**Kick-off: floor-standing hot-gas station for BGA rework**

A firm that rents soldering equipment to repair shops and contract assemblers wants a station that takes ball-grid-array chips off circuit boards and puts new ones on. Its users change weekly and many are new to the work. Units come back knocked about, and gas valves get forgotten. We plan 120 a year. It is a premium tool: uptime counts for more than first cost, and failed heaters and electrics must be swapped at the customer's site.

**Work.** Boards are up to 500 x 400 mm, 2.4 mm thick and 3 kg, with parts up to 20 mm high. Any chip more than 25 mm from the edge must be reached without reclamping. Packages are 27 mm square, 1.27 mm pitch, up to 50 g, and go down within 0.1 mm. The operator must see solder balls and pads together before placing. Placing force stays under 2 N. If the hot nozzle lands on something, it presses with 15 N at most. Joints must reach 220 °C without warping large boards. A new board depth is set without tools.

**Safety.** No heater may run without gas. One button stops heat and motion. Anything powered that crosses the board sideways pushes with 90 N at most. Surfaces handled in use stay below 60 °C.

**Site.** Supply is 230 V single phase from a 32 A outlet, 6.2 kW in all, and dry air at 6 bar. Floors may be 20 mm out of level. The station, with all its travel, fits 1650 mm wide, 1400 deep and 2000 high, and weighs under 300 kg. It carries the firm's desktop PC (430 x 310 x 150 mm, 9 kg), a compact keyboard (300 x 170 mm) and a 17-inch CRT monitor (16 kg).

**Maker.** A sheet-metal and machining shop. This volume pays for no moulds or dies, and the deburring tumbler takes nothing longer than 300 mm.

**Design reasoning**

**What the board size fixes**

To bring every chip on a 500 x 400 board to one spot takes up to 450 x 350 mm of relative travel. The forces are small: 30 N of board, 0.5 N of chip. What matters is that chip, pads, nozzle and optics share one vertical axis and stay on it, within 0.1 mm, after a van ride and a new user.

**Move the board, hold the head still**

A head travelling over a fixed board needs less width: about 450 of travel plus a 356 wide head. But heater, pickup and optics, some 30 kg by estimate, would then ride on two crossed slides high above the floor, and their sag would change with position. I fix them to a bridge and push the board instead.

The table base is 650 wide and travels 564 between 20 mm rubber buffers, so the sides stand 650 + 564 + 40 = 1254 apart. Over the sides it is 1354, and the keyboard tray on the right brings it to 1477. The monitor sits on the bridge and the PC on a low shelf, so neither adds floor area.

**A bridge that does not twist**

The head, about 18 kg, hangs some 210 mm in front of the beam's axis: 18 x 9.81 x 0.21 = 37 N m of torsion. A channel of 160 x 60 x 3 has a torsion constant of only 280 x 3³/3 = 2500 mm⁴. The closed tube of the same size has about 2.2 million, so the beam is a tube. With 400 N at the middle of its 1236 mm it sags 400 x 1236³/(48 x 210 000 x 4.05 million) = 0.02 mm, and that hardly changes when the optics move. Shims and dowels set it square once.

**Coarse by hand, fine by screw**

Long hand screws of 2 mm lead would need 225 turns to cross the board. Motors with encoders would do it, but add two drives for a job that the eye closes anyway. So the table runs free on size 15 profile rails. A thumb screw clamps a brass shoe to a steel bar, and an M6 x 0.5 screw then moves the table 3 mm each way against that shoe. A 0.1 mm correction is 72° of knob. A spring takes up the backlash.

The board lies on a ledge under three spring clips. The rear rail slides on two brass shoes 120 long, so it cannot cock, and two thumb screws lock it.

**Seeing balls and pads at once**

A camera beside the head would see the pads, then rely on a blind move of known length, which a hand-pushed table cannot make. A beam splitter between chip and board shows both together to a zoom microscope in front.

The splitter must get out of the way, and it has only two positions, so an air cylinder is enough. A 20 mm bore would stay under 90 N only as long as a regulator held it at 2.5 bar; at 6 bar it pushes with 314 mm² x 0.6 = 188 N. The bore is therefore 12 mm, which gives 113 mm² x 0.6 = 68 N at the full 6 bar and needs no regulator of its own. Shock absorbers set the ends of the 300 mm travel, within the cylinder's stroke of 320. The chip nest rides on the same carriage. Nest and handle, with their screws, reach 1056 above the floor and the nozzle waits at 1064; with the board at 912, that sets the heater's 150 mm stroke.

**Heater and pickup on one axis**

The pickup tube runs down through the middle of the heater, so a chip can be placed and reflowed without moving anything sideways. Each has its own slide and stepper.

The heater's Tr12 x 2 screw, rated for 100 N, needs 100 x 0.002/(2π x 0.35) = 0.09 N m from a motor that holds 1.2 N m at rest and gives less at speed. Its lead angle of 3.3° makes it self-locking, so it needs no brake. The heater only rests on its nut. When the nozzle lands, the nut travels on and a sensor stops the motor. Two springs carry about 12 N of the heater's 22 N.

The pickup arm also floats, by 3 mm. A spring carries most of its weight and the last newton or so hangs on a ring load cell. A hand knob turns the chip through 6:1 and 3:1, so one knob turn is 20°. The nozzle's 33 mm inside leaves 3 mm round a 27 mm chip, which still allows 12° of turn with about 0.5 mm to spare.

**Heat from both sides**

Hot gas from above alone would heat one spot and bow the board. A 1600 W element above can raise 200 l/min of air by about 400 K (3.3 l/s x 1.2 g/l x 1 J/gK x 400). Below the board, four 1000 W elements lie in an insulated stainless pan under 117 jets. The pan travels with the board and is fixed through slots so that it can grow.

Each heater's relay gets its input through a flow switch, so a closed gas valve means no heat, unless the relay itself fails closed. The stop button drops the contactor for heaters and motors and lets the cylinder's valve exhaust both ends.

**Leads and hoses**

The table's leads loop behind the stand in x and follow y in a cable chain. Loops in the head are fixed at half stroke. The vacuum hose is tied off before the floating arm, because a dragging hose would falsify the placing force. 

**Making 120 a year**

The stand and the bridge's frame are sawn steel tube and laser-cut sheet, welded and powder coated. Table and head are mostly 6061 plate and milled blocks; hot parts are stainless. Rail seats are milled in one set-up so that the rails lie parallel. Small handled pieces are tumbled. On longer sheets and plates a cutter chamfers the cut edges that a hand meets by 0.3. Rails, screws, motors, optics, valves and switchgear are bought. No made piece needs a mould or die.

**Assembly and service**

Weld the stand, level the deck on shims, bolt on the sides, then shim and dowel the beam. The bridge's floor, panels and lid go on next, with the electrics and pneumatics, then the table, bottom heater and board frame. The head is built on a bench and hung on two dowels while its four bolts go in. The shuttle comes on its beam, then the optics box and the microscope. The top heater lifts out as a unit on four M4 screws, once the microscope, the head's front, the nozzle, its seat's two screws and the sensors are off and the pickup tube is let down out of its way; the bottom elements come out upward, with the board frame, terminal cover and lid removed. Clear hatches at the rear reach the breakers, interface board and air filter.

**Check against the brief**

- Board reach: met. Travel is 564 x 455; the nozzle's axis reaches to within 9 mm of the front edge.
- Thickness and part height: met. Clips take 3.2 mm; the lowest hose passes 27 above the board's underside, so 24 above a 2.4 board.
- Board of 3 kg: met; half its weight sags the front rail by 5 x 15 x 522³/(384 x 69 000 x 6400) = 0.06 mm. Chip of 50 g: to be tested; on the cup's 20 mm² it needs 0.5/20 = 0.025 N/mm², or 0.25 bar of vacuum.
- Placing within 0.1 mm: to be tested, also after a van ride, and the main risk. The tube hangs 345 mm free from its collet, about 1 N/mm sideways, so 0.1 N of drag uses the whole allowance.
- Balls and pads seen together: met; the splitter's 50 mm window takes the whole 27 mm chip, and with the pickup 10 down both are equally far from the lens.
- Placing force under 2 N, nozzle under 15 N: to be tested; I expect about 1 and 10.
- 220 °C without warping: to be tested in the middle, missed at the sides. The heated chamber is 326 wide, so a 500 mm board overhangs it by 87 a side, where chips get heat from above alone. The chamber must be at least 500 wide; the frame and travel that this takes have to be worked out.
- Board depth without tools: met; two thumb screws free the rear rail.
- No heat without gas: met in normal work, missed if a heater's relay fails closed; then only the thermal cut-outs end the heating without the operator's help. Each heater needs its own contactor, with the coil fed through the same flow switch. Where the two fit among the switchgear, and how their leads run, has to be worked out.
- One stop button: met for heat and motors, whose contactor drops out. The vented shuttle may coast a little; how far has to be measured before release.
- Sideways push: met, 68 N at the full 6 bar. On the return the rod takes 28 mm² from the piston, which leaves 85 mm² x 0.6 = 51 N; this weaker return has to be tested.
- Handled surfaces below 60 °C: to be tested. In metal, the winding knob on the head and the middle stay of the table handle may exceed it. Both are cut from polycarbonate, which passes less heat to the hand and keeps its shape to about 120 °C, and have to be measured at full heat.
- Supply: met as modelled for the 32 A outlet; 6200/230 = 27 A. The 6.2 kW is met only at nominal watts, 4000 + 1600 + 590 = 6190, so the elements must be ordered without plus tolerance. Filter and regulator are made for more than 6 bar. At the same heat per area a chamber 500 wide would bring it to 6200 + 4000 x 174/326 = 8300 W, so the wider chamber must manage with the present 4000 W, and be tested with it.
- Floor: met; the feet have 30 mm of adjustment.
- Space: met, about 1480 x 1240 x 1795 with the table at its ends. The wider chamber makes the table up to 174 wider, but 564 - 450 = 114 of its travel can be given up, so the station grows by 60, to about 1540.
- Mass: met by estimate as modelled, 240 to 265 kg; what the wider chamber and table add has to be worked out.
- PC, keyboard and monitor: met; the shelf is 470 x 372, the tray 312 wide inside, and the monitor's 157 N bends the bridge's lid with 26 700/680 = 39 N/mm². The monitor only stands there, and a knock can push it off. It must be strapped to the bridge; where the straps hold on lid and monitor has to be worked out.
- Site repair: possible with hand tools; the time it takes is to be tested, above all for the bottom elements.
- Cost: not costed.

Smaller compromises remain. The heater screw's bearings may have up to 0.2 mm of end play, harmless because their load does not reverse in normal work. The top element has 0.2 mm of play in its sleeve. The light fibres pass less than 1 mm from cut edges, though fibres and edges move together. The cheek and lead bracket screws may draw their sheet across a small gap. Some short cut edges need deburring by hand.

The model that follows still lacks the wider chamber, the heaters' own contactors and the monitor's straps. All three hold up its release.

design.py (build123d, millimetres) builds the pieces and their assembly, and ends with product, the parts list, where each made piece names the folder of its shop programs. Its other words: bodies: what moves as one, the first standing still; joins: how the copies of a body hold; joints: a tree, each at 0 in the pose drawn; stops: copies that meet at the end of a range; couples: gears, screws, belts and cables; followers: pushed along until they touch; springs: their two ends; cables: drawn only; order: each copy with the way it comes from, and how far; show: about six seconds of the product at work; carries: the load of its use; yearly: how many are made in a year; spec: the ratings, loads, sizes and flows of such a product; drives: what moves each axis; tools: tool points with their payload; unit: two parts of one bought reducer or screw. Part 1 of 8:

FILE: design.py
"""Hot-gas BGA rework station: bench, bridge, board table, heater and pickup head, split-image optics."""
import functools
import math
from collections import namedtuple

from build123d import *

UP, DOWN, LEFT, RIGHT, FRONT, BACK = (0, 0, 1), (0, 0, -1), (-1, 0, 0), (1, 0, 0), (0, -1, 0), (0, 1, 0)
SIDES = (-1, 1)


class Room(namedtuple("Room", "x y z")):
    """What a piece takes up in the machine, from and to on each axis. The piece's origin is the middle of its underside."""

    @property
    def origin(self):
        return (mid(self.x), mid(self.y), self.z[0])

    @property
    def place(self):
        return Pos(self.origin)


class Screws(namedtuple("Screws", "standard m length grip seats")):
    """A set of like screws. Each seat lies under a head, z pointing out; the thread starts grip below it."""

    @property
    def name(self):
        return f"{self.standard} M{self.m}x{self.length}"

    def at(self, *places):
        return self._replace(seats=[place * s for place in places for s in self.seats])


def mid(span):
    return (span[0] + span[1]) / 2


def size(span):
    return span[1] - span[0]


def around(middle, width):
    return (middle - width / 2, middle + width / 2)


def seat(point, way, along=None):
    return Plane(point, x_dir=along, z_dir=way).location


def facing(way, points):
    return [seat(p, way) for p in points]


def half_turn(x, y):
    return Pos(x, y) * Rot(0, 0, 180) * Pos(-x, -y)


def screws(standard, m, length, grip, way, points):
    return Screws(standard, m, length, grip, [seat(p, way) for p in points])


def both_sides(standard, m, length, grip, x, points, outward=False):
    """The same screws at -x and +x, heads toward the middle, or outward."""
    return Screws(standard, m, length, grip, [seat((s * x, y, z), (s if outward else -s, 0, 0)) for s in SIDES for y, z in points])


def behind(group, depth=0):
    """Where a set's screws leave what they clamp, or so much further in."""
    return [s * Pos(0, 0, -group.grip - depth) for s in group.seats]


def nut_seats(group, wall):
    """The far side of the wall that they pass, z pointing away."""
    return [s * Rot(180, 0, 0) for s in behind(group, wall)]


def grid(xs, ys, zs):
    return [(x, y, z) for x in xs for y in ys for z in zs]


def circle_of(x, y, z, diameter, count, first=0):
    return [(x + diameter / 2 * math.cos(a), y + diameter / 2 * math.sin(a), z) for a in (math.radians(first + k * 360 / count) for k in range(count))]


# ---------------------------------------------------------------- standard parts
CAP, BUTTON, SUNK, GRUB = "ISO4762", "ISO7380", "ISO10642", "ISO4026"
PITCH = {3: 0.5, 4: 0.7, 5: 0.8, 6: 1.0, 8: 1.25, 10: 1.5}
CLEARANCE = {3: 3.4, 4: 4.5, 5: 5.5, 6: 6.6, 8: 9}
TAP_DRILL = {3: 2.5, 4: 3.3, 5: 4.2, 6: 5.0, 8: 6.8, 10: 8.5}
CAP_HEAD = {3: 5.5, 4: 7, 5: 8.5, 6: 10, 8: 13}
COUNTERBORE = {3: 6.5, 4: 8, 5: 9.5, 6: 11, 8: 15}
KEY = {3: 2.5, 4: 3, 5: 4, 6: 5, 8: 6}
LEAD_IN, SEAT_PRESS = 0.5, 0.01
EDGE_BREAK = 0.3  # on the cut edges of sheet and plate that a hand meets
RUN_OUT = {3: 1, 4: 1.1, 5: 1.3, 6: 1.6, 8: 2}  # thread beyond a screw's tip
RivetNut = namedtuple("RivetNut", "hole head length thread")  # countersunk, as set
RIVET_NUT = {4: RivetNut(6, 9, 9, 4.5), 5: RivetNut(7, 10, 10.5, 5.5), 6: RivetNut(9, 12, 13, 6.5)}
CLINCH_NUT = {4: (5.4, 7.9), 5: (6.4, 8.7)}  # hole and body
G18 = 9.73  # ISO 228 G1/8

Guide = namedtuple("Guide", "width height pitch m head sink top gap block_width block_length steel along across deep")
RAIL_15 = Guide(15, 15, 60, 4, 7.5, 5.3, 28, 4.3, 34, 61.4, 39.4, 26, 26, 5)  # ISO 12090 size 15
LOW_15 = Guide(15, 12.5, 60, 4, 7.5, 5.3, 24, 4.5, 34, 56.8, 39.8, 26, 26, 5)  # size 15, low series
MINI_15 = Guide(15, 10, 40, 3, 6, 4.5, 16, 4, 32, 42.1, 26.7, 20, 25, 4)
MINI_9 = Guide(9, 6.5, 20, 3, 6, 3.5, 10, 2, 20, 28.9, 18.9, 10, 15, 3)
SEAT_DEEP, SEAT_PLAY, SHIM = 2, 1, 1  # a rail lies in a milled seat, against one edge; laminated shims are peeled to fit


def rail_holes(guide, length):
    count = int((length - 10) // guide.pitch) + 1
    return [(k - (count - 1) / 2) * guide.pitch for k in range(count)]


def rail_screws(guide, length, screw, places):
    grip = guide.height - guide.sink
    return screws(CAP, guide.m, screw, grip, UP, [(x, 0, grip) for x in rail_holes(guide, length)]).at(*places)


def block_holes(guide, z):
    return grid(around(0, guide.along), around(0, guide.across), [z])


def block_screws(guide, screw, grip, places):
    return screws(CAP, guide.m, screw, grip, UP, block_holes(guide, guide.top + grip)).at(*places)


# ---------------------------------------------------------------- stand and deck
TUBE, TUBE_WALL, LOW_WALL, TUBE_R = 40, 3, 2, 6
FRAME_TOP, DECK_T, APRON_T = 760, 10, 5
DECK_TOP = FRAME_TOP + SHIM + DECK_T  # the shims level the deck, square to the head's slides
DEPTH = (-500, 330)
INNER, OUTER = 627, 677  # the faces of cheeks and posts, from the middle
LEG_X = (615, 615 + TUBE)
TOP_RAIL_Z, LOW_RAIL_Z = (FRAME_TOP - TUBE, FRAME_TOP), (90, 90 + TUBE)
BETWEEN_LEGS = (DEPTH[0] + TUBE, DEPTH[1] - TUBE)
STAND_TURN = half_turn(0, mid(DEPTH))
FOOT_PLATE = Room(LEG_X, (DEPTH[0], DEPTH[0] + TUBE), (34, 44))
LEG = Room(LEG_X, FOOT_PLATE.y, (FOOT_PLATE.z[1], FRAME_TOP))
CORNERS = grid(around(0, 2 * mid(LEG_X)), (mid(LEG.y), DEPTH[1] - TUBE / 2), [0])
LEVELLING_FOOT_M = 10  # thread diameter, M
LEVELLING_FOOT_PITCH = 1.5  # thread pitch
LEVELLING_FOOT_STUD = 50  # length of thread above the hexagon
LEVELLING_FOOT_D = 50  # base diameter
LEVELLING_FOOT_H = 24  # height from the floor to the hexagon's top
LEVELLING_FOOT_RIM = 4.0  # height of the base's rim
LEVELLING_FOOT_AF = 13  # hexagon for the spanner, across flats
LEVELLING_FOOT_HEX = 6  # height of the hexagon
LEVELLING_FOOT_BALL = 14  # ball diameter
LEVELLING_FOOT_PAD = 0  # thickness of the rubber pad under the base, 0 for none
TOP_RAIL = Room(around(0, 2 * LEG_X[0]), (DEPTH[0] + APRON_T, DEPTH[0] + APRON_T + TUBE), TOP_RAIL_Z)
TOP_RAIL_TURN = half_turn(0, (TOP_RAIL.y[0] + DEPTH[1]) / 2)
SIDE_RAIL = Room(LEG_X, BETWEEN_LEGS, TOP_RAIL_Z)
LOW_SIDE_RAIL = Room(LEG_X, BETWEEN_LEGS, LOW_RAIL_Z)
LOW_RAIL = Room(TOP_RAIL.x, (DEPTH[1] - TUBE, DEPTH[1]), LOW_RAIL_Z)
LOW_RAIL_GAP = 370
BACK_PANEL = Room(TOP_RAIL.x, (300, 301.2), (LOW_RAIL_Z[1], TOP_RAIL_Z[0]))
BACK_SLOT_X, BACK_SLOT_Z = around(-486, 30), around(485, 6)
PC_SHELF = Room((130, 600), (-74, 298), (LOW_RAIL_Z[1], LOW_RAIL_Z[1] + 1.5))
PC_SHELF_HOLES = grid(around(mid(PC_SHELF.x), 360), around(mid(PC_SHELF.y), 220), PC_SHELF.z[1:])  # under the PC; they hold the sheet while its edges are broken
PC = Room((150, 580), (-70, 240), (PC_SHELF.z[1], PC_SHELF.z[1] + 150))
TRAY_ARM = Room(around(mid(LEG_X), 25), (-140, BETWEEN_LEGS[1]), (523, 548))
TRAY = Room((616, 800), (-158, 158), (TRAY_ARM.z[1], TRAY_ARM.z[1] + 20))
KEYBOARD = Room((624, 792), (-150, 150), (TRAY.z[0] + 2, TRAY.z[0] + 26))
DECK = Room(around(0, 2 * INNER - 2), (DEPTH[0] + APRON_T, DEPTH[1]), (FRAME_TOP + SHIM, DECK_TOP))
APRON = Room(around(0, 2 * LEG_X[0] - 2), (DEPTH[0], DECK.y[0]), (TOP_RAIL_Z[0], DECK_TOP))
DECK_SCREWS = screws(CAP, 5, 12, TUBE_WALL + SHIM, DOWN, grid((-540, -180, 180, 540), [mid(TOP_RAIL.y)], [FRAME_TOP - TUBE_WALL])).at(Pos(), TOP_RAIL_TURN)
APRON_SCREWS = screws(BUTTON, 6, 20, APRON_T, FRONT, grid((-602, 602), [DEPTH[0]], [741]))

# ---------------------------------------------------------------- cheeks, posts and bridge
SKIN, PANEL_T = 2, 1.5
BRIDGE_Z, BRIDGE_Y, LID_SEAM = (1028, 1385), (0, 244), 1361
CHEEK = Room((INNER, OUTER), (DEPTH[0] + SKIN, DEPTH[1] - SKIN), (FRAME_TOP, 920))
CHEEK_R = 4
CHEEK_CAP = Room(CHEEK.x, (DEPTH[0], CHEEK.y[0]), CHEEK.z)
CHEEK_SCREWS = screws(CAP, 6, 16, TUBE_WALL, DOWN, grid([639], [mid(DEPTH) + y for y in (-320, -110, 110, 320)], [FRAME_TOP - TUBE_WALL])).at(Pos(), STAND_TURN)
POST_Y = (-30, 250)
POST_WALL = Room((INNER, INNER + 4), (POST_Y[0] + SKIN, POST_Y[1] - SKIN), (CHEEK.z[1], BRIDGE_Z[1] - SKIN))
POST_SHELL = Room(CHEEK.x, POST_Y, POST_WALL.z)
POST_CAP = Room(CHEEK.x, POST_Y, (POST_WALL.z[1], BRIDGE_Z[1]))
POST_TURN = half_turn(0, mid(POST_Y))
SPAN = INNER - SHIM  # beam, floor and lid go in between the posts with room to spare
END_PLATE = Room((SPAN - 8, SPAN), (70, 150), (1085, 1325))
BEAM = Room(around(0, 2 * END_PLATE.x[0]), (80, 140), (1125, 1285))
BEAM_BOLT_Z = around(mid(BEAM.z), 204)
BEAM_BOLTS = both_sides(CAP, 8, 20, size(END_PLATE.x) + SHIM, END_PLATE.x[0], [(y, z) for y in around(mid(BEAM.y), 40) for z in BEAM_BOLT_Z])
DOWEL_D, BEAM_DOWEL, HEAD_DOWEL = 6, 12, 24  # ISO 2338
DOWEL_TIGHT, DOWEL_FREE = 5.97, 6.2  # beam and head hang on their dowels while the bolts go in
BEAM_DOWELS = [seat((s * (POST_WALL.x[1] - BEAM_DOWEL), mid(BEAM.y), z), (s, 0, 0)) for s in SIDES for z in BEAM_BOLT_Z]
HEAD_PAD = Room(around(0, 344), (-2, 8), (1115, 1358))  # faced and drilled after welding
STUB_X = 75
STUB = Room(around(STUB_X, size(BEAM.y)), (HEAD_PAD.y[1], BEAM.y[0]), around(mid(BEAM.z), 140))
HANGER_X = (-170, 579)
HANGER = Room(around(HANGER_X[0], 50), (30, BEAM.y[0]), (945, 1130 + 70))
BRIDGE_FLOOR = Room(around(0, 2 * SPAN), (PANEL_T, BRIDGE_Y[1]), (BRIDGE_Z[0], BRIDGE_Z[0] + 30))
LID = Room(BRIDGE_FLOOR.x, (-SKIN, BRIDGE_Y[1]), (LID_SEAM, BRIDGE_Z[1]))
PANEL = Room((0.25, INNER), (0, 30), (BRIDGE_Z[0], 1378))
PANEL_CUT = (HEAD_PAD.x[1] + 2, HEAD_PAD.z[0] - 3)
REAR_COVER = Room(around(0, 2 * INNER - 2), (BRIDGE_Y[1], BRIDGE_Y[1] + PANEL_T), (BRIDGE_Z[0], BRIDGE_Z[1] - 4))
FLOOR_SCREWS = both_sides(BUTTON, 4, 8, SKIN + SHIM, SPAN - SKIN, [(110, 1047), (205, 1047)])
KEY_HOLE = 10  # lid and front panels are unscrewed from outside, through the posts
LID_SCREWS = both_sides(BUTTON, 4, 10, size(POST_WALL.x) + SHIM, POST_WALL.x[1], [(y, 1369) for y in around(mid(POST_Y), 120)], outward=True)
PANEL_END_SCREWS = both_sides(BUTTON, 4, 8, size(POST_WALL.x), POST_WALL.x[1], [(18, 1100), (18, 1335)], outward=True)
PANEL_SCREWS = screws(BUTTON, 4, 6, PANEL_T, FRONT, grid((-75, 75), [0], [1049]))
REAR_SCREWS = screws(BUTTON, 4, 6, PANEL_T, BACK, grid((-590, -200, 200, 590), [REAR_COVER.y[1]], (1046, 1369)))
BUFFER_D, BUFFER_L, BUFFER_Z = 20, 20, 798
BUFFERS = [seat((s * INNER, y, BUFFER_Z), (-s, 0, 0)) for s in SIDES for y in (-380, 210)]
SHELF_RISER = Room((630, 660), (DEPTH[0] + 5, -405), (CHEEK.z[1], CHEEK.z[1] + 22))  # lifts the shelf over rails and board
SHELF = Room((477, SHELF_RISER.x[1]), (-600, -400), (SHELF_RISER.z[1], SHELF_RISER.z[1] + 6))
SHELF_SCREWS = screws(SUNK, 5, 40, SHELF.z[1] - CHEEK.z[1], UP, grid([mid(SHELF_RISER.x)], [mid(SHELF_RISER.y) + y for y in (-32, 0, 32)], [SHELF.z[1]]))
TRACKBALL = Room((484, 618), (-570, -468), (SHELF.z[1], SHELF.z[1] + 30))
BALL_AT, BALL_D = (-22, -6, 26), 40
LEAD_BRACKET = Room((-INNER, -590), (295, 440), (795, 835))
LEAD_DROP = (-608, 420)  # behind all that the table sweeps
LEAD_BRACKET_SCREWS = screws(BUTTON, 4, 12, SKIN, RIGHT, grid([-INNER + SKIN], [312], (808, 826)))
MONITOR = Room((224, 622), (-10, 400), (BRIDGE_Z[1], 1795))
BEZEL_Z, SCREEN_X, SCREEN_Z = (1457, MONITOR.z[1]), around(mid(MONITOR.x), 336), (1510, 1754)
CONVERTER = Room((186, 260), (70, 190), (BRIDGE_Z[1], 1422))

# ---------------------------------------------------------------- instruments
FLOWMETER_W, FLOWMETER_H, FLOWMETER_PORTS = 26, 120, 76
FLOWMETERS = [seat((-355 + k * 43, 0, 1270), FRONT, RIGHT) for k in (-1, 0, 1)]
FLOW_TICKS, FLOW_TICK_PITCH = 10, 8  # 20 to 200 l/min
FLOW_SWITCH = (20, 36, 25)  # square, length, and its side outlet from the mouth
FLOW_SWITCHES = [FLOWMETERS[k] * seat((0, FLOWMETER_PORTS / 2, -PANEL_T - 5), DOWN, way) for k, way in ((0, LEFT), (2, RIGHT))]  # bottom and top gas
LEGEND = Room((-418, -297), (-0.8, 0), (1180, 1203))
GAUGE, REGULATOR = seat((-380, 0, 1152), FRONT, RIGHT), seat((-380, 0, 1093), FRONT, RIGHT)
GAUGE_HOLE, REGULATOR_HOLE, STOP_HOLE, POT_HOLE = 40.5, 30.5, 22.3, 7.3
STOP_BUTTON = seat((348, 0, 1163), FRONT, RIGHT)
DIMMERS = [seat((527, 0, z), FRONT, RIGHT) for z in (1243, 1296)]
JACK_STRIP = Room((-454, -286), (8, 36), (BRIDGE_Z[0] - 28, BRIDGE_Z[0]))
JACKS = [seat((mid(JACK_STRIP.x) + (k - 2.5) * 24, JACK_STRIP.y[0], 1011), FRONT, RIGHT) for k in range(6)]
JACK_CUT = (16.2, 8.2)  # miniature type K panel socket
JACK_STRIP_SCREWS = screws(BUTTON, 4, 6, PANEL_T, DOWN, grid(around(mid(JACK_STRIP.x), 150), [27], [BRIDGE_Z[0] - PANEL_T]))
BLOWER = Room((-141, 55), (37, 107), (BRIDGE_Z[0] - 58, BRIDGE_Z[0]))
BLOWER_SCREWS = screws(BUTTON, 4, 8, SKIN, UP, grid(around(mid(BLOWER.x), 170), [55], [BRIDGE_Z[0] + SKIN]))
FLOOR_WAYS = JACK_WAY, SHUTTLE_WAY, BLOWER_WAY, FIBRE_WAY = (-370, 85), (-166, 125), (10, 130), (365, 120)
GROMMET_HOLE, GROMMET_BORE = 25, 19

# ---------------------------------------------------------------- electrics and pneumatics
PLATE_GAP, PLATE_T = 4, 4
GEAR_Y = BEAM.y[1] + PLATE_GAP + PLATE_T
GEAR_PLATE = Room((-10, 600), (GEAR_Y - PLATE_T, GEAR_Y), (1065, 1345))
AIR_PLATE = Room((-600, -60), GEAR_PLATE.y, GEAR_PLATE.z)
GEAR_PLATE_SCREWS = screws(CAP, 5, 20, PLATE_T + PLATE_GAP, BACK, grid((5, 590), [GEAR_Y], (1145, 1235)))
AIR_PLATE_SCREWS = screws(CAP, 5, 20, PLATE_T + PLATE_GAP, BACK, grid((-590, -72), [GEAR_Y], (1145, 1235)))


def on_plate(x, z, high=0):
    return seat((x, GEAR_Y + high, z), BACK, LEFT)


DIN_W, DIN_H, DIN_L, DIN_Z = 35, 7.5, 520, 1298  # EN 60715 top-hat rail
DIN_RAIL = on_plate(290, DIN_Z)
DIN_SCREWS = screws(BUTTON, 4, 6, 1, UP, grid((-245, 0, 245), [0], [1])).at(DIN_RAIL)
Case = namedtuple("Case", "width length shoulder high poles")
MODULE, ENTRY = 18, 14  # a breaker's width, and the wire entries below the shoulder
ONE_POLE, TWO_POLE = Case(MODULE, 82, 44, 62, 1), Case(2 * MODULE, 82, 44, 62, 2)
CONTACTOR_CASE, RELAY_CASE, TERMINAL_CASE = Case(45, 80, 58, 78, 4), Case(45, 90, 70, 80, 2), Case(96, 62, 36, 44, 8)
MAIN_BREAKER, CONTACTOR = on_plate(500, DIN_Z, DIN_H), on_plate(370, DIN_Z, DIN_H)
BOTTOM_BREAKER, TOP_BREAKER, CONTROL_BREAKER = (MAIN_BREAKER * Pos((k + 1.5) * MODULE, 0) for k in range(3))
BUSBAR = MAIN_BREAKER * Pos(MODULE / 2, TWO_POLE.length / 2, TWO_POLE.shoulder - ENTRY)
EARTH_STUD, FRAME_EARTH = on_plate(35, 1225), seat((-22, BEAM.y[1], 1255), BACK, LEFT)
HEATER_RELAYS = [on_plate(x, DIN_Z, DIN_H) for x in (250, 190)]
TERMINALS = on_plate(105, DIN_Z, DIN_H)
SUPPLY = on_plate(135, 1150)
SUPPLY_HOLES = grid((-75, 75), (-25, 25), [0])
SUPPLY_SCREWS = screws(SUNK, 4, 8, PLATE_T, DOWN, [(x, y, -PLATE_T) for x, y, _ in SUPPLY_HOLES]).at(SUPPLY)
DRIVERS = [on_plate(325, z) for z in (1112, 1198)]
DRIVER_HOLES = grid((-56, 56), [0], [4])
DRIVER_SCREWS = screws(CAP, 3, 8, 4, UP, DRIVER_HOLES).at(*DRIVERS)
BOARD_SIZE, BOARD_T, BOARD_LIFT = (160, 124), 1.6, 10
BOARD = on_plate(488, 1170, BOARD_LIFT)
PLUG_ROWS = {41: ("top relay", "bottom relay", "stop", "cut-out", "heater home", "heater low", "pickup home", "touch", "pickup driver", "heater driver"),
             -41: ("supply", "fan", "blower", "parked", "viewing", "pressure", "vacuum", "probes", "contactor"),
             -54: ("force", "heater touch", "top flow", "bottom flow", "shuttle valve")}
PLUGS = {name: ((k - (len(row) - 1) / 2) * 14, y) for y, row in PLUG_ROWS.items() for k, name in enumerate(row)} | {"valves": (72, 0), "computer": (-70, 0)}
BOARD_HOLES = grid(around(0, BOARD_SIZE[0] - 10), around(0, BOARD_SIZE[1] - 10), [0])
BOARD_SPACERS = screws(CAP, 3, 5, 0, UP, [(x, y, -BOARD_LIFT) for x, y, _ in BOARD_HOLES]).at(BOARD)
BOARD_SCREWS = screws(BUTTON, 3, 6, BOARD_T, UP, [(x, y, BOARD_T) for x, y, _ in BOARD_HOLES]).at(BOARD)
FILTER, VALVES, EJECTOR, PRESSURE_SWITCH, LAMP = on_plate(-535, 1180), on_plate(-375, 1190), on_plate(-375, 1090), on_plate(-520, 1305), on_plate(-170, 1190)
PROBE_MODULE, MODULE_HOLES = on_plate(-262, 1090), grid((-44, 44), [0], [4])
FILTER_HOLES, VALVE_HOLES, EJECTOR_HOLES = grid((-28, 28), [35], [3]), grid((-72, 72), (-30, 30), [6]), grid((-42, 42), [0], [4])
SWITCH_HOLES, LAMP_HOLES = grid((-22, 22), [0], [3]), grid((-68, 68), (-45, 45), [2])
AIR_SCREWS = Screws(CAP, 4, 8, 3, [place * Pos(p) for place, holes in ((FILTER, FILTER_HOLES), (PRESSURE_SWITCH, SWITCH_HOLES)) for p in holes])
VALVE_SCREWS = screws(CAP, 4, 12, 6, UP, VALVE_HOLES).at(VALVES)
EJECTOR_SCREWS = Screws(CAP, 4, 8, 4, [place * Pos(p) for place, holes in ((EJECTOR, EJECTOR_HOLES), (PROBE_MODULE, MODULE_HOLES)) for p in holes])
LAMP_SCREWS = screws(CAP, 4, 6, 2, UP, LAMP_HOLES).at(LAMP)


def on_cover(x, z):
    return seat((x, REAR_COVER.y[1], z), BACK, LEFT)


FAN, ISOLATOR, MAINS_GLAND, HEATER_GLAND = on_cover(325, 1160), on_cover(120, 1175), on_cover(120, 1080), on_cover(-560, 1085)
AIR_INLET, GAS_OUTLET = on_cover(-460, 1085), on_cover(-520, 1085)
REAR_GROMMETS = DATA_GROMMET, PROBE_GROMMET = on_cover(510, 1085), on_cover(-410, 1085)
PC_GLAND = on_cover(560, 1085)
COVER_EARTH = seat((EARTH_STUD.position.X, REAR_COVER.y[0], 1200), FRONT)
LID_EARTH, EARTH_HOLE = seat((-510, 120, BRIDGE_Z[1] - SKIN), DOWN), 6.5
HATCH, HATCH_T, HATCH_LAP = (220, 236), 3, 18  # one over breakers and interface board, one over air filter and pressure switch
HATCHES = [on_cover(x, 1236) for x in (495, -490)]
HATCH_HOLES = screws(BUTTON, 4, 8, HATCH_T, UP, grid(around(0, HATCH[0] - HATCH_LAP), around(0, HATCH[1] - HATCH_LAP), [HATCH_T]))
HATCH_SCREWS = HATCH_HOLES.at(*HATCHES)
CLINCH_NUTS = [*nut_seats(PANEL_SCREWS, SKIN), *nut_seats(JACK_STRIP_SCREWS, SKIN), *nut_seats(REAR_SCREWS, SKIN)[::2], *nut_seats(REAR_SCREWS, SKIN)[1::2],
               *nut_seats(PANEL_END_SCREWS, PANEL_T), *nut_seats(LID_SCREWS, SKIN), *nut_seats(HATCH_SCREWS, PANEL_T)]
FAN_SIZE, FAN_PITCH = 92, 82.5
FAN_SCREWS = screws(BUTTON, 4, 10, PANEL_T, UP, grid(around(0, FAN_PITCH), around(0, FAN_PITCH), [0])).at(FAN)
ISOLATOR_SCREWS = screws(BUTTON, 4, 10, PANEL_T, UP, grid((-27, 27), [0], [0])).at(ISOLATOR)
VENT_X, VENT_Z, VENT = [-260 + 14 * k for k in range(14)], (1150, 1250), (5, 70)

# ---------------------------------------------------------------- board table
TABLE_X = -47
TABLE_TURN = half_turn(TABLE_X, -125)
X_RAIL_L, X_RAIL_Y, X_BLOCK_SPAN = 1200, (-430, 280), 400
X_SEAT = DECK_TOP - SEAT_DEEP
X_RAILS = [Pos(0, y, X_SEAT) for y in X_RAIL_Y]
X_BLOCKS = [rail * Pos(x, 0, 0) for rail in X_RAILS for x in around(TABLE_X, X_BLOCK_SPAN)]
BASE = Room(around(TABLE_X, 650), (-453, 324), (X_SEAT + LOW_15.top, X_SEAT + LOW_15.top + 12))
Y_SEAT = BASE.z[1] - SEAT_DEEP
BASE_WINDOWS = [(-250, -20), (20, 235)]
BASE_BAR = Room(BASE.x, (BASE.y[0] - 12, BASE.y[0]), (781, 828))
BASE_BAR_TURN = Pos(0, size(BASE.y) + size(BASE_BAR.y), 0)
BASE_BAR_EAR, BASE_BAR_LOW = 140, 803
BAR_BOLT_X, BAR_SCREW_X = (-358, 204), around(TABLE_X, 200)
BAR_WASHER = (22, 2)
BAR_BOLTS = screws(BUTTON, 5, 25, 14, FRONT, grid(BAR_BOLT_X, [BASE_BAR.y[0] - BAR_WASHER[1]], [mid(BASE.z)]))
BAR_SCREWS = screws(BUTTON, 5, 20, 12, FRONT, grid(BAR_SCREW_X, [BASE_BAR.y[0]], [mid(BASE.z) - 1]))
REAR_BAR_SCREWS = screws(BUTTON, 5, 20, 12, BACK, grid(BAR_BOLT_X, [BASE.y[1] + 12], [mid(BASE.z)]))
Y_RAIL_L, Y_RAIL_X, Y_BLOCK_Y = 760, around(TABLE_X, 490), (-172, 72)
Y_RAILS = [seat((x, mid(BASE.y), Y_SEAT), UP, BACK) for x in Y_RAIL_X]
Y_BLOCKS = [seat((x, y, Y_SEAT), UP, BACK) for x in Y_RAIL_X for y in Y_BLOCK_Y]
PAD_D, PAD_T, PAD_Z = 10, 8, 823
Y_PADS = [seat((x, y, PAD_Z), way) for y, way in zip(BASE.y, (BACK, FRONT)) for x in Y_RAIL_X]
X_RANGE = (-INNER + BUFFER_L - BASE.x[0], INNER - BUFFER_L - BASE.x[1])
Y_RANGE = (BASE.y[0] + PAD_T + RAIL_15.block_length / 2 - Y_BLOCK_Y[0], BASE.y[1] - PAD_T - RAIL_15.block_length / 2 - Y_BLOCK_Y[1])
STAGE = Room(around(TABLE_X, 540), (-425, 175), (Y_SEAT + RAIL_15.top, Y_SEAT + RAIL_15.top + 8))
STAGE_WINDOWS = [(-350, -165), (-125, 70)]
X_RAIL_SCREWS = rail_screws(LOW_15, X_RAIL_L, 14, X_RAILS)
X_BLOCK_SCREWS = block_screws(LOW_15, 16, size(BASE.z), X_BLOCKS)
Y_RAIL_SCREWS = rail_screws(RAIL_15, Y_RAIL_L, 16, Y_RAILS)
Y_BLOCK_SCREWS = block_screws(RAIL_15, 12, size(STAGE.z), Y_BLOCKS)

# Brakes: x runs along the bar, y away from the carriage, z up from the bar's seat.
BAR_W, BAR_H, X_BAR_L, Y_BAR_L = 10, 16, 1220, 560
SHOE = Room((-21, 21), (-11, 13), (4, 38))
SHOE_SLOT = (-BAR_W / 2 - 0.02, BAR_W / 2 + 0.6)  # the play lies on the lock screw's side
FINE_Z, LOCK_Z, FINE_TRAVEL, FINE_PITCH, FINE_D = 30, 12, 3, 0.5, 6
FINE_BRACKET = Room((-43, 43), (-19, 7), (22, 38))
FINE_EAR = 8
FINE_SPRING = (9, 1, FINE_BRACKET.x[1] - FINE_EAR - SHOE.x[1], 24)  # outside, wire, fitted, free
X_BRAKE = seat((-295, BASE_BAR.y[0] + FINE_BRACKET.y[0], X_SEAT), UP, LEFT)
Y_BRAKE = seat((STAGE.x[1] - FINE_BRACKET.y[0], -130, Y_SEAT), UP, FRONT)
BRAKES = [X_BRAKE, Y_BRAKE]
X_BAR = Pos(0, X_BRAKE.position.Y, X_SEAT)
Y_BAR = seat((Y_BRAKE.position.X, -140, Y_SEAT), UP, BACK)
X_BAR_SCREWS = screws(SUNK, 3, 20, BAR_H, UP, [(k * 195, 0, BAR_H) for k in range(-3, 4)]).at(X_BAR)
Y_BAR_SCREWS = screws(SUNK, 3, 25, BAR_H, UP, [(k * 260, 0, BAR_H) for k in (-1, 0, 1)]).at(Y_BAR)
FINE_BRACKET_SCREWS = screws(CAP, 4, 12, 3.5, BACK, grid((-14, 14), [FINE_BRACKET.y[0] + 3.5], [32]))
FINE_SCREWS = [X_BRAKE * seat((FINE_BRACKET.x[0], 0, FINE_Z), LEFT), Y_BRAKE * seat((FINE_BRACKET.x[1], 0, FINE_Z), RIGHT)]
LOCK_SCREWS = [brake * seat((0, BAR_W / 2 + 12, LOCK_Z), BACK) for brake in BRAKES]

FRAME_Z = (879, 904)
RISER = Room((TABLE_X + 187, STAGE.x[1]), (STAGE.y[0], STAGE.y[0] + 50), (STAGE.z[1], FRAME_Z[0]))
RISER_PLACES = [Pos(x, y, RISER.z[0]) * Rot(0, 0, turn) for x, turn in ((mid(RISER.x), 0), (2 * TABLE_X - mid(RISER.x), 180)) for y in (mid(RISER.y), STAGE.y[1] - 25)]
FRAME_RAIL = Room((TABLE_X + 226, TABLE_X + 276), (-400, 150), FRAME_Z)
FRAME_X = (2 * TABLE_X - FRAME_RAIL.x[1], FRAME_RAIL.x[1])
T_SLOT_X = TABLE_X + 261
T_SLOT = (8.2, 4, 16.5, 10)  # mouth, lip, width and depth of a size 8 slot
FRONT_BAR = Room((-358, FRAME_X[1]), (FRAME_RAIL.y[0] - 30, FRAME_RAIL.y[0]), FRAME_Z)
REAR_BAR = Room(FRAME_X, (FRAME_RAIL.y[1], FRAME_RAIL.y[1] + 30), FRAME_Z)
FRAME_SCREWS = screws(CAP, 5, 65, 59, UP, grid([TABLE_X + 238], [y + d for y in FRAME_RAIL.y for d in (-12.5, 12.5)], [FRAME_Z[1] - 6])).at(Pos(), TABLE_TURN)
CHAIN_X, CHAIN_R, CHAIN_LINK, CHAIN_WALL = -345, 40, (34, 30, 17), 3  # a link's width, length and height
CHAIN_ENDS = [Pos(CHAIN_X, mid(REAR_BAR.y), BASE.z[1] + z) for z in (0, 2 * CHAIN_R)]
CHAIN_LEDGE = Room((CHAIN_X - CHAIN_LINK[0] / 2, FRAME_X[0]), REAR_BAR.y, (FRAME_Z[0], CHAIN_ENDS[1].position.Z))
LEAD_CLAMP, LEAD_CLAMP_Z = Pos(CHAIN_X, 302, BASE.z[1]), 20  # carries the leads over the rear bar
CHAIN_HOLES = screws(SUNK, 3, 8, CHAIN_WALL, UP, grid((-8, 8), [0], [CHAIN_WALL]))
BASE_LEAD_SCREWS, CHAIN_SCREWS = CHAIN_HOLES.at(CHAIN_ENDS[0], LEAD_CLAMP), CHAIN_HOLES.at(CHAIN_ENDS[1])
EARTH_SOCKET = seat((208, RISER.y[0], 862), FRONT)
CROSS_ROD_D, CROSS_ROD_Y, CROSS_ROD_Z, CROSS_ROD_IN = 10, around(mid(FRAME_RAIL.y), 400), 890, 10
CROSS_ROD = Room(around(TABLE_X, 2 * (FRAME_RAIL.x[0] - TABLE_X + CROSS_ROD_IN) - 1), around(CROSS_ROD_Y[0], CROSS_ROD_D), around(CROSS_ROD_Z, CROSS_ROD_D))
SUPPORT = Room((-4, 4), (CROSS_ROD_Y[0] - 12, CROSS_ROD_Y[1] + 12), (882, 902))
SUPPORT_X = [-192 + 48 * k for k in range(6)]
SUPPORT_PIN_Y, SUPPORT_PIN_D = [-250 + 62.5 * k for k in range(5)], 6
SUPPORT_GRUBS = screws(GRUB, 4, 6, 0, UP, grid(SUPPORT_X, CROSS_ROD_Y[:1], [CROSS_ROD.z[1] + 6]))
BOARD_Z, FRONT_LEDGE, LEDGE = 912, 17, 5  # the board's underside, and what it lies on; parts up to 25 high pass under the optics
FRONT_RAIL = Room(FRAME_X, (-375, -330), (FRAME_Z[1], 918))
FRONT_STEP = FRONT_RAIL.y[1] - FRONT_LEDGE
FRONT_SCREW_Y = mid((FRONT_RAIL.y[0], FRONT_STEP))
REAR_RAIL = Room((-388, FRAME_X[1]), (117, 147), (FRAME_Z[1], 929))
SLOT_X = (2 * TABLE_X - T_SLOT_X, T_SLOT_X)
FRONT_RAIL_SCREWS = screws(CAP, 5, 16, 12, UP, grid(SLOT_X, [FRONT_SCREW_Y], [FRAME_Z[1] + 8]))
SLOT_NUT_L, NUT_WEB = 24, 2
GUIDE_L, GUIDE_W = 120, T_SLOT[0] - 0.1  # the rear rail slides on two long shoes, so that it cannot cock
REAR_CLAMPS = screws(CAP, 5, 32, size(REAR_RAIL.z), UP, grid(SLOT_X, [FRAME_RAIL.y[1] - SLOT_NUT_L / 2], [REAR_RAIL.z[1]]))
REAR_RAIL_RANGE = (SUPPORT_PIN_Y[0] + SUPPORT_PIN_D / 2 - REAR_RAIL.y[0], 0)
CLIP_T, CLIP_W, CLIP_R, CLIP_TIP, CLIP_SLOPES = 0.3, 14, 2, 6, (70, 30)  # the ramp ends 6 above the ledge, for boards up to 3.2 thick
CLIP_PITCH, CLIP_PLACES, CLIP_Y = 25, 19, FRONT_RAIL.y[0] + 8  # a row of holes, to set the clips to the board
CLIP_X = [TABLE_X + 6 * CLIP_PITCH * k for k in (-1, 0, 1)]
CLIPS = [Pos(x, CLIP_Y, FRONT_RAIL.z[1]) for x in CLIP_X]
BOARD_PLUNGERS = [seat((x, REAR_RAIL.y[0] + LEDGE, BOARD_Z + 1.6), BACK) for x in CLIP_X]  # they push the board against the front rail
CLIP_SCREWS = screws(BUTTON, 3, 6, CLIP_T, UP, [(0, 0, CLIP_T)]).at(*CLIPS)
HANDLE_D, HANDLE_Y, HANDLE_Z = 8, FRONT_BAR.y[0] - 12, 899
HANDLE_LUG = Room(around(FRONT_BAR.x[0] + 5, 10), (FRONT_BAR.y[0] - 20, FRONT_BAR.y[0]), (FRAME_Z[0], 906))
HANDLE_LUG_X = (mid(HANDLE_LUG.x), FRONT_BAR.x[1] - 5)
HANDLE = Room(FRONT_BAR.x, around(HANDLE_Y, HANDLE_D), around(HANDLE_Z, HANDLE_D))
HANDLE_SCREWS = screws(CAP, 4, 30, size(HANDLE_LUG.y), FRONT, grid((*HANDLE_LUG_X, mid(HANDLE_LUG_X)), HANDLE_LUG.y[:1], [886]))
COLLAR_D, COLLAR_L = 22, 20
COLLARS = [seat((x - COLLAR_L / 2, HANDLE_Y, HANDLE_Z), RIGHT, FRONT) for x in (-105, -30)]
COLLAR_GRUBS = screws(GRUB, 4, 6, 0, RIGHT, [(HANDLE_D / 2 + 6, 0, COLLAR_L / 2)]).at(*COLLARS)

PLENUM = Room(around(TABLE_X, 368), (-420, 130), (845, 876))
PLENUM_T, PLENUM_LIPS, GASKET_T = 1, (30, 12), 1
PLENUM_FRONT = Room(around(TABLE_X, size(PLENUM.x) - 2 * PLENUM_T), (PLENUM.y[0], PLENUM.y[0] + PLENUM_LIPS[0]), (PLENUM.z[0] + PLENUM_T, PLENUM.z[1]))
PLENUM_BACK = PLENUM_FRONT._replace(y=(PLENUM.y[1] - PLENUM_T, PLENUM.y[1] + PLENUM_LIPS[1]))
GASKET = Room(PLENUM_FRONT.x, (PLENUM.y[0], PLENUM_BACK.y[1]), (PLENUM.z[1], PLENUM.z[1] + GASKET_T))
PLENUM_TOP = Room((PLENUM.x[0] - PLENUM_T, PLENUM.x[1] + PLENUM_T), GASKET.y, (PLENUM.z[1] - 15, GASKET.z[1] + PLENUM_T))
# Microporous board lines the pan: at 300 C inside, about 130 W pass the floor, and the front wall stays cool enough to touch
LINING_T, SIDE_LINING_T, FRONT_LINING_T = 8, 20, 38
CHAMBER = Room(around(TABLE_X, size(PLENUM_FRONT.x) - 2 * SIDE_LINING_T), (PLENUM.y[0] + PLENUM_T + FRONT_LINING_T, PLENUM_BACK.y[0]), (PLENUM_FRONT.z[0] + LINING_T, PLENUM.z[1]))
FLOOR_LINING = CHAMBER._replace(z=(PLENUM_FRONT.z[0], CHAMBER.z[0]))
SIDE_LINING = Room((CHAMBER.x[1], PLENUM_FRONT.x[1]), CHAMBER.y, PLENUM_FRONT.z)
FRONT_LINING = Room(PLENUM_FRONT.x, (PLENUM.y[0] + 2 * PLENUM_T, CHAMBER.y[0]), (PLENUM_FRONT.z[0], PLENUM.z[1] - PLENUM_T))
JET_D, JET_PITCH, JET_COUNT = 2, 40, (9, 13)  # they pass 200 l/min at about 250 Pa
HEAT_BREAK, HEAT_BREAK_Y = (2, 36, 9), CHAMBER.y[0] - 4  # width, length and number of the slots that keep the top's front edge cool
PLENUM_FEET = grid(around(TABLE_X, 260), (-360, 90), [STAGE.z[1]])
PLENUM_MIDDLE = Vector(PLENUM_FEET[0]) / 2 + Vector(PLENUM_FEET[-1]) / 2
FOOT_SLOT, FOOT_WAVE = (5.1, 10), 1  # slots that point at the middle let the pan grow 2 at each foot, under a wave washer
FOOT_SHOULDER = PLENUM_FRONT.z[0] + FOOT_WAVE - STAGE.z[1]
SIDE_SCREW_Y = [mid(CHAMBER.y) + 146 * (k - 1.5) for k in range(4)]
PLENUM_SIDE_SCREWS = [seat((x, y, 866), way) for x, way in zip(PLENUM_TOP.x, (LEFT, RIGHT)) for y in SIDE_SCREW_Y]
PLENUM_END_SCREWS = facing(UP, grid([TABLE_X + x for x in (-130, -20, 20, 130)], (PLENUM_FRONT.y[1] - 5, PLENUM_BACK.y[1] - 5), PLENUM_TOP.z[1:]))
PLENUM_TOP_SCREWS = PLENUM_SIDE_SCREWS + PLENUM_END_SCREWS
ELEMENT_Z, ELEMENT_D, ELEMENT_LEGS, ELEMENT_L, ELEMENT_GLAND = 862, 6.5, 40, 480, 10
ELEMENTS = [seat((TABLE_X + x, PLENUM.y[1] - PLENUM_T, ELEMENT_Z), BACK, LEFT) for x in (-130, -50, 50, 130)]
ELEMENT_ENDS = [e * Pos(s * ELEMENT_LEGS / 2, 0, PLENUM_T) for e in ELEMENTS for s in SIDES]
ELEMENT_REST = Room(around(TABLE_X, 320), (-325, -310), (CHAMBER.z[0], ELEMENT_Z - ELEMENT_D / 2))
REST_LEG, REST_WINDOW = (20, 3), (30, 16)  # width and reach of the one leg that is welded to the pan, so that the rest grows freely to both sides, and its way through the lining
BAFFLE_D, BAFFLE_WALL, BAFFLE_L, BAFFLE_THREAD = 16, 1.5, 420, 14  # a plugged pipe that blows sideways across the elements
BAFFLE_HOLE, BAFFLE_PITCH, BAFFLE_HOLES = 2.5, 45, 9
PLENUM_INLET = seat((TABLE_X, PLENUM.y[1], CHAMBER.z[0] + BAFFLE_D / 2), BACK, LEFT)
BAFFLE = PLENUM_INLET * Pos(0, 0, -PLENUM_T - BAFFLE_L)
PLENUM_FITTINGS = PLENUM_PROBE, PLENUM_CUTOUT, PLENUM_EARTH = [seat((TABLE_X + x, PLENUM.y[1], ELEMENT_Z), BACK) for x in (50, 90, -50)]
STAGE_TAIL = Room(around(TABLE_X, 350), (STAGE.y[1], 230), STAGE.z)
TERMINAL_COVER = Room(around(TABLE_X, 340), (PLENUM.y[1] + 1, STAGE_TAIL.y[1] + PLENUM_T), (STAGE.z[0], PLENUM_TOP.z[1]))
TERMINAL_COVER_SCREWS = screws(BUTTON, 4, 8, PLENUM_T, BACK, grid(around(TABLE_X, 300), TERMINAL_COVER.y[1:], [mid(STAGE.z)]))
TERMINAL_GLAND = seat((TABLE_X - 135, TERMINAL_COVER.y[1], 859), BACK)
TERMINAL_WAYS, SMALL_GROMMET = [seat((place.position.X, TERMINAL_COVER.y[1], place.position.Z), BACK) for place in (PLENUM_INLET, PLENUM_PROBE)], (16, 10)
PLENUM_TERMINALS = Room(around(TABLE_X - 70, 72), (170, 190), (STAGE.z[1], 862))  # 30 from the gland and 18 from the elements' pins
PLENUM_TERMINAL_SCREWS = screws(CAP, 3, 10, 4, UP, grid(around(mid(PLENUM_TERMINALS.x), size(PLENUM_TERMINALS.x) - 8), [mid(PLENUM_TERMINALS.y)], [STAGE.z[1] + 4]))
STAGE_EARTH, TERMINAL_EARTH = Pos(TABLE_X - 20, 205, STAGE.z[1]), seat((TABLE_X - 50, STAGE_TAIL.y[1], 855), FRONT)
LEAD_GLANDS = [HEATER_GLAND, Pos(*LEAD_DROP, LEAD_BRACKET.z[0] + 12 + SKIN), TERMINAL_GLAND]

# ---------------------------------------------------------------- head
AXIS = (0, -125)  # heater, pickup and prism meet here
HEATER_STROKE, PICKUP_STROKE, FLOAT, LEAD = 150, 155, 3, 2
COVER = Room(around(0, 356), (-200, -2), (1075, 1530))
COVER_R, COVER_EDGE, COVER_NOTCH = 18, 8, (137, 1107)
HEAD_FRONT = Room(COVER.x, (COVER.y[0], COVER.y[0] + 12), COVER.z)
HEAD_WRAP = Room(COVER.x, (HEAD_FRONT.y[1], COVER.y[1]), COVER.z)
HEAD_FACE_T, HEAD_RIM = 4, 12
BACKPLATE = Room(around(0, size(COVER.x) - 2 * SKIN), (-17, COVER.y[1]), (1090, COVER.z[1] - SKIN))
BACK_Y = BACKPLATE.y[0]
HEAD_WAY = (-10, 1318, 56)  # x, z and diameter of the cable way into the bridge
HEAD_BOLTS = screws(CAP, 8, 25, 15, FRONT, grid((-160, 160), [BACK_Y], (1165, 1325)))
HEAD_DOWELS = [seat((x, HEAD_PAD.y[1] - HEAD_DOWEL - 2, 1200), BACK) for x in (-160, 160)]
STANDOFF_D, STANDOFF_AT = 12, grid((-152, 152), [BACK_Y], (1129, 1422))
STANDOFF_L = BACK_Y - COVER.y[0] - HEAD_FACE_T
FRONT_SCREWS = screws(BUTTON, 5, 12, HEAD_FACE_T, FRONT, [(x, COVER.y[0], z) for x, _, z in STANDOFF_AT])
WRAP_SCREWS = both_sides(BUTTON, 4, 10, SKIN, COVER.x[1], [(mid(BACKPLATE.y) - 1, z) for z in (1110, 1470)], outward=True)
CAMERA_WAY = Pos(-40, -60, COVER.z[1])
SIDE_PLUG, SIDE_PLUG_HOLE = seat((COVER.x[0], -100, 1404), LEFT), 28


def from_behind(m, points):
    return screws(SUNK, m, 25, size(BACKPLATE.y), BACK, [(x, BACKPLATE.y[1], z) for x, z in points])


STANDOFF_SCREWS = from_behind(5, [(x, z) for x, _, z in STANDOFF_AT])
HEAD_FLOOR = Room(around(0, 280), (-186, BACK_Y), (1100, 1108))
HEAD_FLOOR_WINDOW = ((-42, 92), (-172, -35))
HEAD_FLOOR_NOTCH = (-97, (-94, -40))  # the pickup motor comes out through it
COOLING_JET = Pos(-52, AXIS[1], HEAD_FLOOR.z[1])
HEAD_FLOOR_SCREWS = from_behind(4, [(x, mid(HEAD_FLOOR.z)) for x in (-120, -60, 120)])

# Heater slide
HEATER_RAIL_X, HEATER_RAIL_L = 50, 290
HEATER_RAIL = seat((HEATER_RAIL_X, BACK_Y, 1255), FRONT, UP)
HEATER_BLOCKS = [seat((HEATER_RAIL_X, BACK_Y, z), FRONT, UP) for z in (1297, 1362)]
HEATER_PLATE = Room((-25, 135), (BACK_Y - RAIL_15.top - 12, BACK_Y - RAIL_15.top), (1215, 1385))
HEATER_PLATE_STEP = (85, 1325)
HEATER_RAIL_SCREWS = rail_screws(RAIL_15, HEATER_RAIL_L, 16, [HEATER_RAIL])
HEATER_BLOCK_SCREWS = block_screws(RAIL_15, 16, size(HEATER_PLATE.y), HEATER_BLOCKS)
LEAD_AT, LEAD_D, JOURNAL = (113, -80), 12, 8
# The heater only rests on its nut: when the nozzle lands, the nut goes on without it, and a sensor stops the motor within 2. Two springs leave about 10 N of its 22 N on the nozzle
NUT_BLOCK = Room(around(LEAD_AT[0], 44), (-118, HEATER_PLATE.y[0]), (1335, 1360))
NUT_PLATE = Room(NUT_BLOCK.x, (NUT_BLOCK.y[0], NUT_BLOCK.y[1] - 1), (NUT_BLOCK.z[0] - 6, NUT_BLOCK.z[0]))
HEATER_FLOAT, HEATER_SPRING = 20, (9, 0.6, 18, 52)  # outside, wire, fitted, free
HEATER_TOUCH = seat((LEAD_AT[0], -108, NUT_PLATE.z[0]), DOWN)
FLOAT_PINS = [Pos(x, HEATER_TOUCH.position.Y, NUT_PLATE.z[1]) for x in around(LEAD_AT[0], 28)]
NUT_BLOCK_SCREWS = screws(CAP, 5, 20, 12, BACK, grid(around(LEAD_AT[0], 30), HEATER_PLATE.y[1:], [1344]))
LEAD_NUT = (20, 36, 5, 28)  # barrel, flange, flange's thickness, screw circle
LEAD_NUT_SCREWS = screws(CAP, 3, 10, LEAD_NUT[2], DOWN, circle_of(*LEAD_AT, NUT_PLATE.z[0] - LEAD_NUT[2], LEAD_NUT[3], 4, 45))
FOOT_JOURNAL = JOURNAL + 0.005  # k5, against a shoulder
BEARING_608, BEARING_688 = (8, 12.5, 22, 7), (8, 10.6, 16, 5)  # bore, inner ring, outside, width
FOOT_BEARING = Room(NUT_BLOCK.x, (-100, BACK_Y), (1150, 1162))
HEATER_BUFFER = (23, LEAD_NUT[1], LEAD_NUT_SCREWS.seats[0].position.Z - LEAD_NUT_SCREWS.m - HEATER_STROKE - FOOT_BEARING.z[1])  # bore, outside, height; the nut ends its stroke on it

THRUST_BEARING = Room(NUT_BLOCK.x, FOOT_BEARING.y, (1388, 1406))
RETAINER = Room(NUT_BLOCK.x, (-100, -60), (THRUST_BEARING.z[1], THRUST_BEARING.z[1] + 3))
RETAINER_SCREWS = screws(CAP, 3, 10, 3, UP, grid(around(LEAD_AT[0], 34), [LEAD_AT[1]], RETAINER.z[1:]))
LEAD_SCREW_Z = (1152, FOOT_BEARING.z[1], THRUST_BEARING.z[1] - 14, 1438)  # end, shoulder, shoulder, end
COUPLING_Z = (1425, 1451)
MOTOR_PLATE = Room(around(LEAD_AT[0], 60), (-110, BACK_Y), (1453, 1463))
NEMA_23 = (56.4, 56, 47.14, 38.1, 6.35)  # flange, length, screw square, pilot, shaft
HEATER_MOTOR_SCREWS = screws(CAP, 5, 14, 5, UP, grid(around(LEAD_AT[0], NEMA_23[2]), around(LEAD_AT[1], NEMA_23[2]), [MOTOR_PLATE.z[1] + 5]))
HEATER_MOUNT_SCREWS = from_behind(5, [(x, mid(part.z)) for part in (FOOT_BEARING, THRUST_BEARING, MOTOR_PLATE) for x in around(LEAD_AT[0], 28)])
WIND_KNOB_D, WIND_KNOB_Z, REAR_SHAFT_END = 26, (COVER.z[1] + 2, 1580), 1550
WIND_GRUB = screws(GRUB, 4, 8, 0, BACK, [(LEAD_AT[0], LEAD_AT[1] + NEMA_23[4] / 2 + 8, 1541)])
FLAG_T, FLAG_H, FLAG_TIP = 1, 18, -23
HEATER_FLAG = Pos(HEATER_PLATE.x[1], 0, 1376)
HEATER_FLAG_SCREWS = screws(BUTTON, 3, 6, FLAG_T, RIGHT, grid([HEATER_PLATE.x[1] + FLAG_T], [mid(HEATER_PLATE.y)], around(1376, 9)))

# Heater and nozzle
HEATER_ARM = Room(around(0, 66), (-160, HEATER_PLATE.y[0]), (1219, 1235))
HEATER_ARM_SCREWS = screws(CAP, 5, 25, 12, BACK, grid((-14, 20), HEATER_PLATE.y[1:], [mid(HEATER_ARM.z)]))
BARREL_D, BARREL_WALL, BARREL_Z = 40, 1.5, (1116, 1240)
HEATER_CAP = (60, 6, 36, 26, 8, 26)  # flange and its thickness, boss and its height, spigot's length, chamber
HEATER_SCREWS = screws(CAP, 4, 20, 11, UP, circle_of(*AXIS, BARREL_Z[1] + HEATER_CAP[1], 51, 4, 45))
HEATER_PORT_Z = BARREL_Z[1] + 14
GAS_INLET = seat((HEATER_CAP[2] / 2, AXIS[1], HEATER_PORT_Z), RIGHT)
CORE_D, CORE_PIN, CORE_LEADS = 30, (0, -13.7), (0, -10.4)
CORE_L = size(BARREL_Z) - HEATER_CAP[4] - 11  # a fibre washer of 1 under the cap takes up its growth with heat
CORE_CHANNELS, CORE_ENDS = (19, 5, 3), 8  # circle, channel and its mouth; the coils stop 8 short of each end, clear of all metal
BARREL_SEAT, QUILL_WAY, CAP_CHAMBER = (37.3, 10.5), 10, 18  # the barrel's bored ends, the way for the pickup tube, and the chamber's height
BARREL_SPIGOT = BARREL_SEAT[0] - 0.1
TUBE_BUSH, BUSH_POCKET, BUSH_COVER = (14, 3), (16, 3.2), (34, 1)  # the bush seals the gas and floats 1 each way, so that it cannot steer the tube
CAP_TOP = BARREL_Z[1] + HEATER_CAP[3]
BUSH_COVER_SCREWS = screws(BUTTON, 3, 5, BUSH_COVER[1], UP, circle_of(*AXIS, CAP_TOP + BUSH_COVER[1], 26, 2, 45))
NOZZLE_W, NOZZLE_Z, NOZZLE_COLLAR = 35, (1064, 1103), (22, 18, 10)  # the mouth clears the chip by 3 a side, or 12 degrees of turn
SEAT_Z = (NOZZLE_Z[1] + 1, BARREL_Z[0], BARREL_Z[0] + 10)
SEAT_SCREWS = Screws(BUTTON, 3, 6, BARREL_WALL, [Pos(*AXIS, 1121) * Rot(0, 0, a) * seat((BARREL_D / 2, 0, 0), RIGHT) for a in (0, 180)])
HEATER_PROBE = seat((0, AXIS[1] + BARREL_D / 2, 1121), BACK)
NOZZLE_SCREW = seat((0, AXIS[1] - NOZZLE_COLLAR[0] / 2 - 12, 1110), FRONT)
KEY_D, KEY_L, KEY_SLOTS = 3, 10, (0, 45)  # a pin clocks the nozzle, square or diagonal
NOZZLE_KEY = seat((LEAD_IN - BARREL_D / 2, AXIS[1], 1112.5), RIGHT)
NOZZLE_CUTOUT = Pos(*AXIS, 1121) * Rot(0, 0, 45) * seat((BARREL_D / 2, 0, 0), RIGHT)  # in the hot gas
NOZZLE_BAFFLE_Z = 1080
SHIELD = Room(around(0, size(HEATER_ARM.x) + 2), (-164, -116), (1132, 1234))
SHIELD_SCREWS = both_sides(BUTTON, 3, 6, 1, SHIELD.x[1], [(-152, mid(HEATER_ARM.z)), (-125, mid(HEATER_ARM.z))], outward=True)
HEATER_CUTOUT = seat((0, AXIS[1] + HEATER_CAP[2] / 2, HEATER_PORT_Z + 1.5), BACK)
HEATER_EARTH = Pos(-25, AXIS[1], BARREL_Z[1] + HEATER_CAP[1])
BACKPLATE_EARTH, WRAP_EARTH = seat((-15, BACK_Y, 1400), FRONT), seat((-15, -40, COVER.z[1] - SKIN), DOWN)

# Pickup slide and theta
PICKUP_RAIL_X, PICKUP_RAIL_L = -70, 280
PICKUP_RAIL = seat((PICKUP_RAIL_X, BACK_Y, 1375), FRONT, UP)
FLOAT_BLOCK, DRIVE_BLOCK = (seat((PICKUP_RAIL_X, BACK_Y, z), FRONT, UP) for z in (1418, 1488))
PICKUP_RAIL_SCREWS = rail_screws(MINI_15, PICKUP_RAIL_L, 12, [PICKUP_RAIL])
FLOAT_BLOCK_SCREWS, DRIVE_BLOCK_SCREWS = (block_screws(MINI_15, 10, 6.6, [place]) for place in (FLOAT_BLOCK, DRIVE_BLOCK))
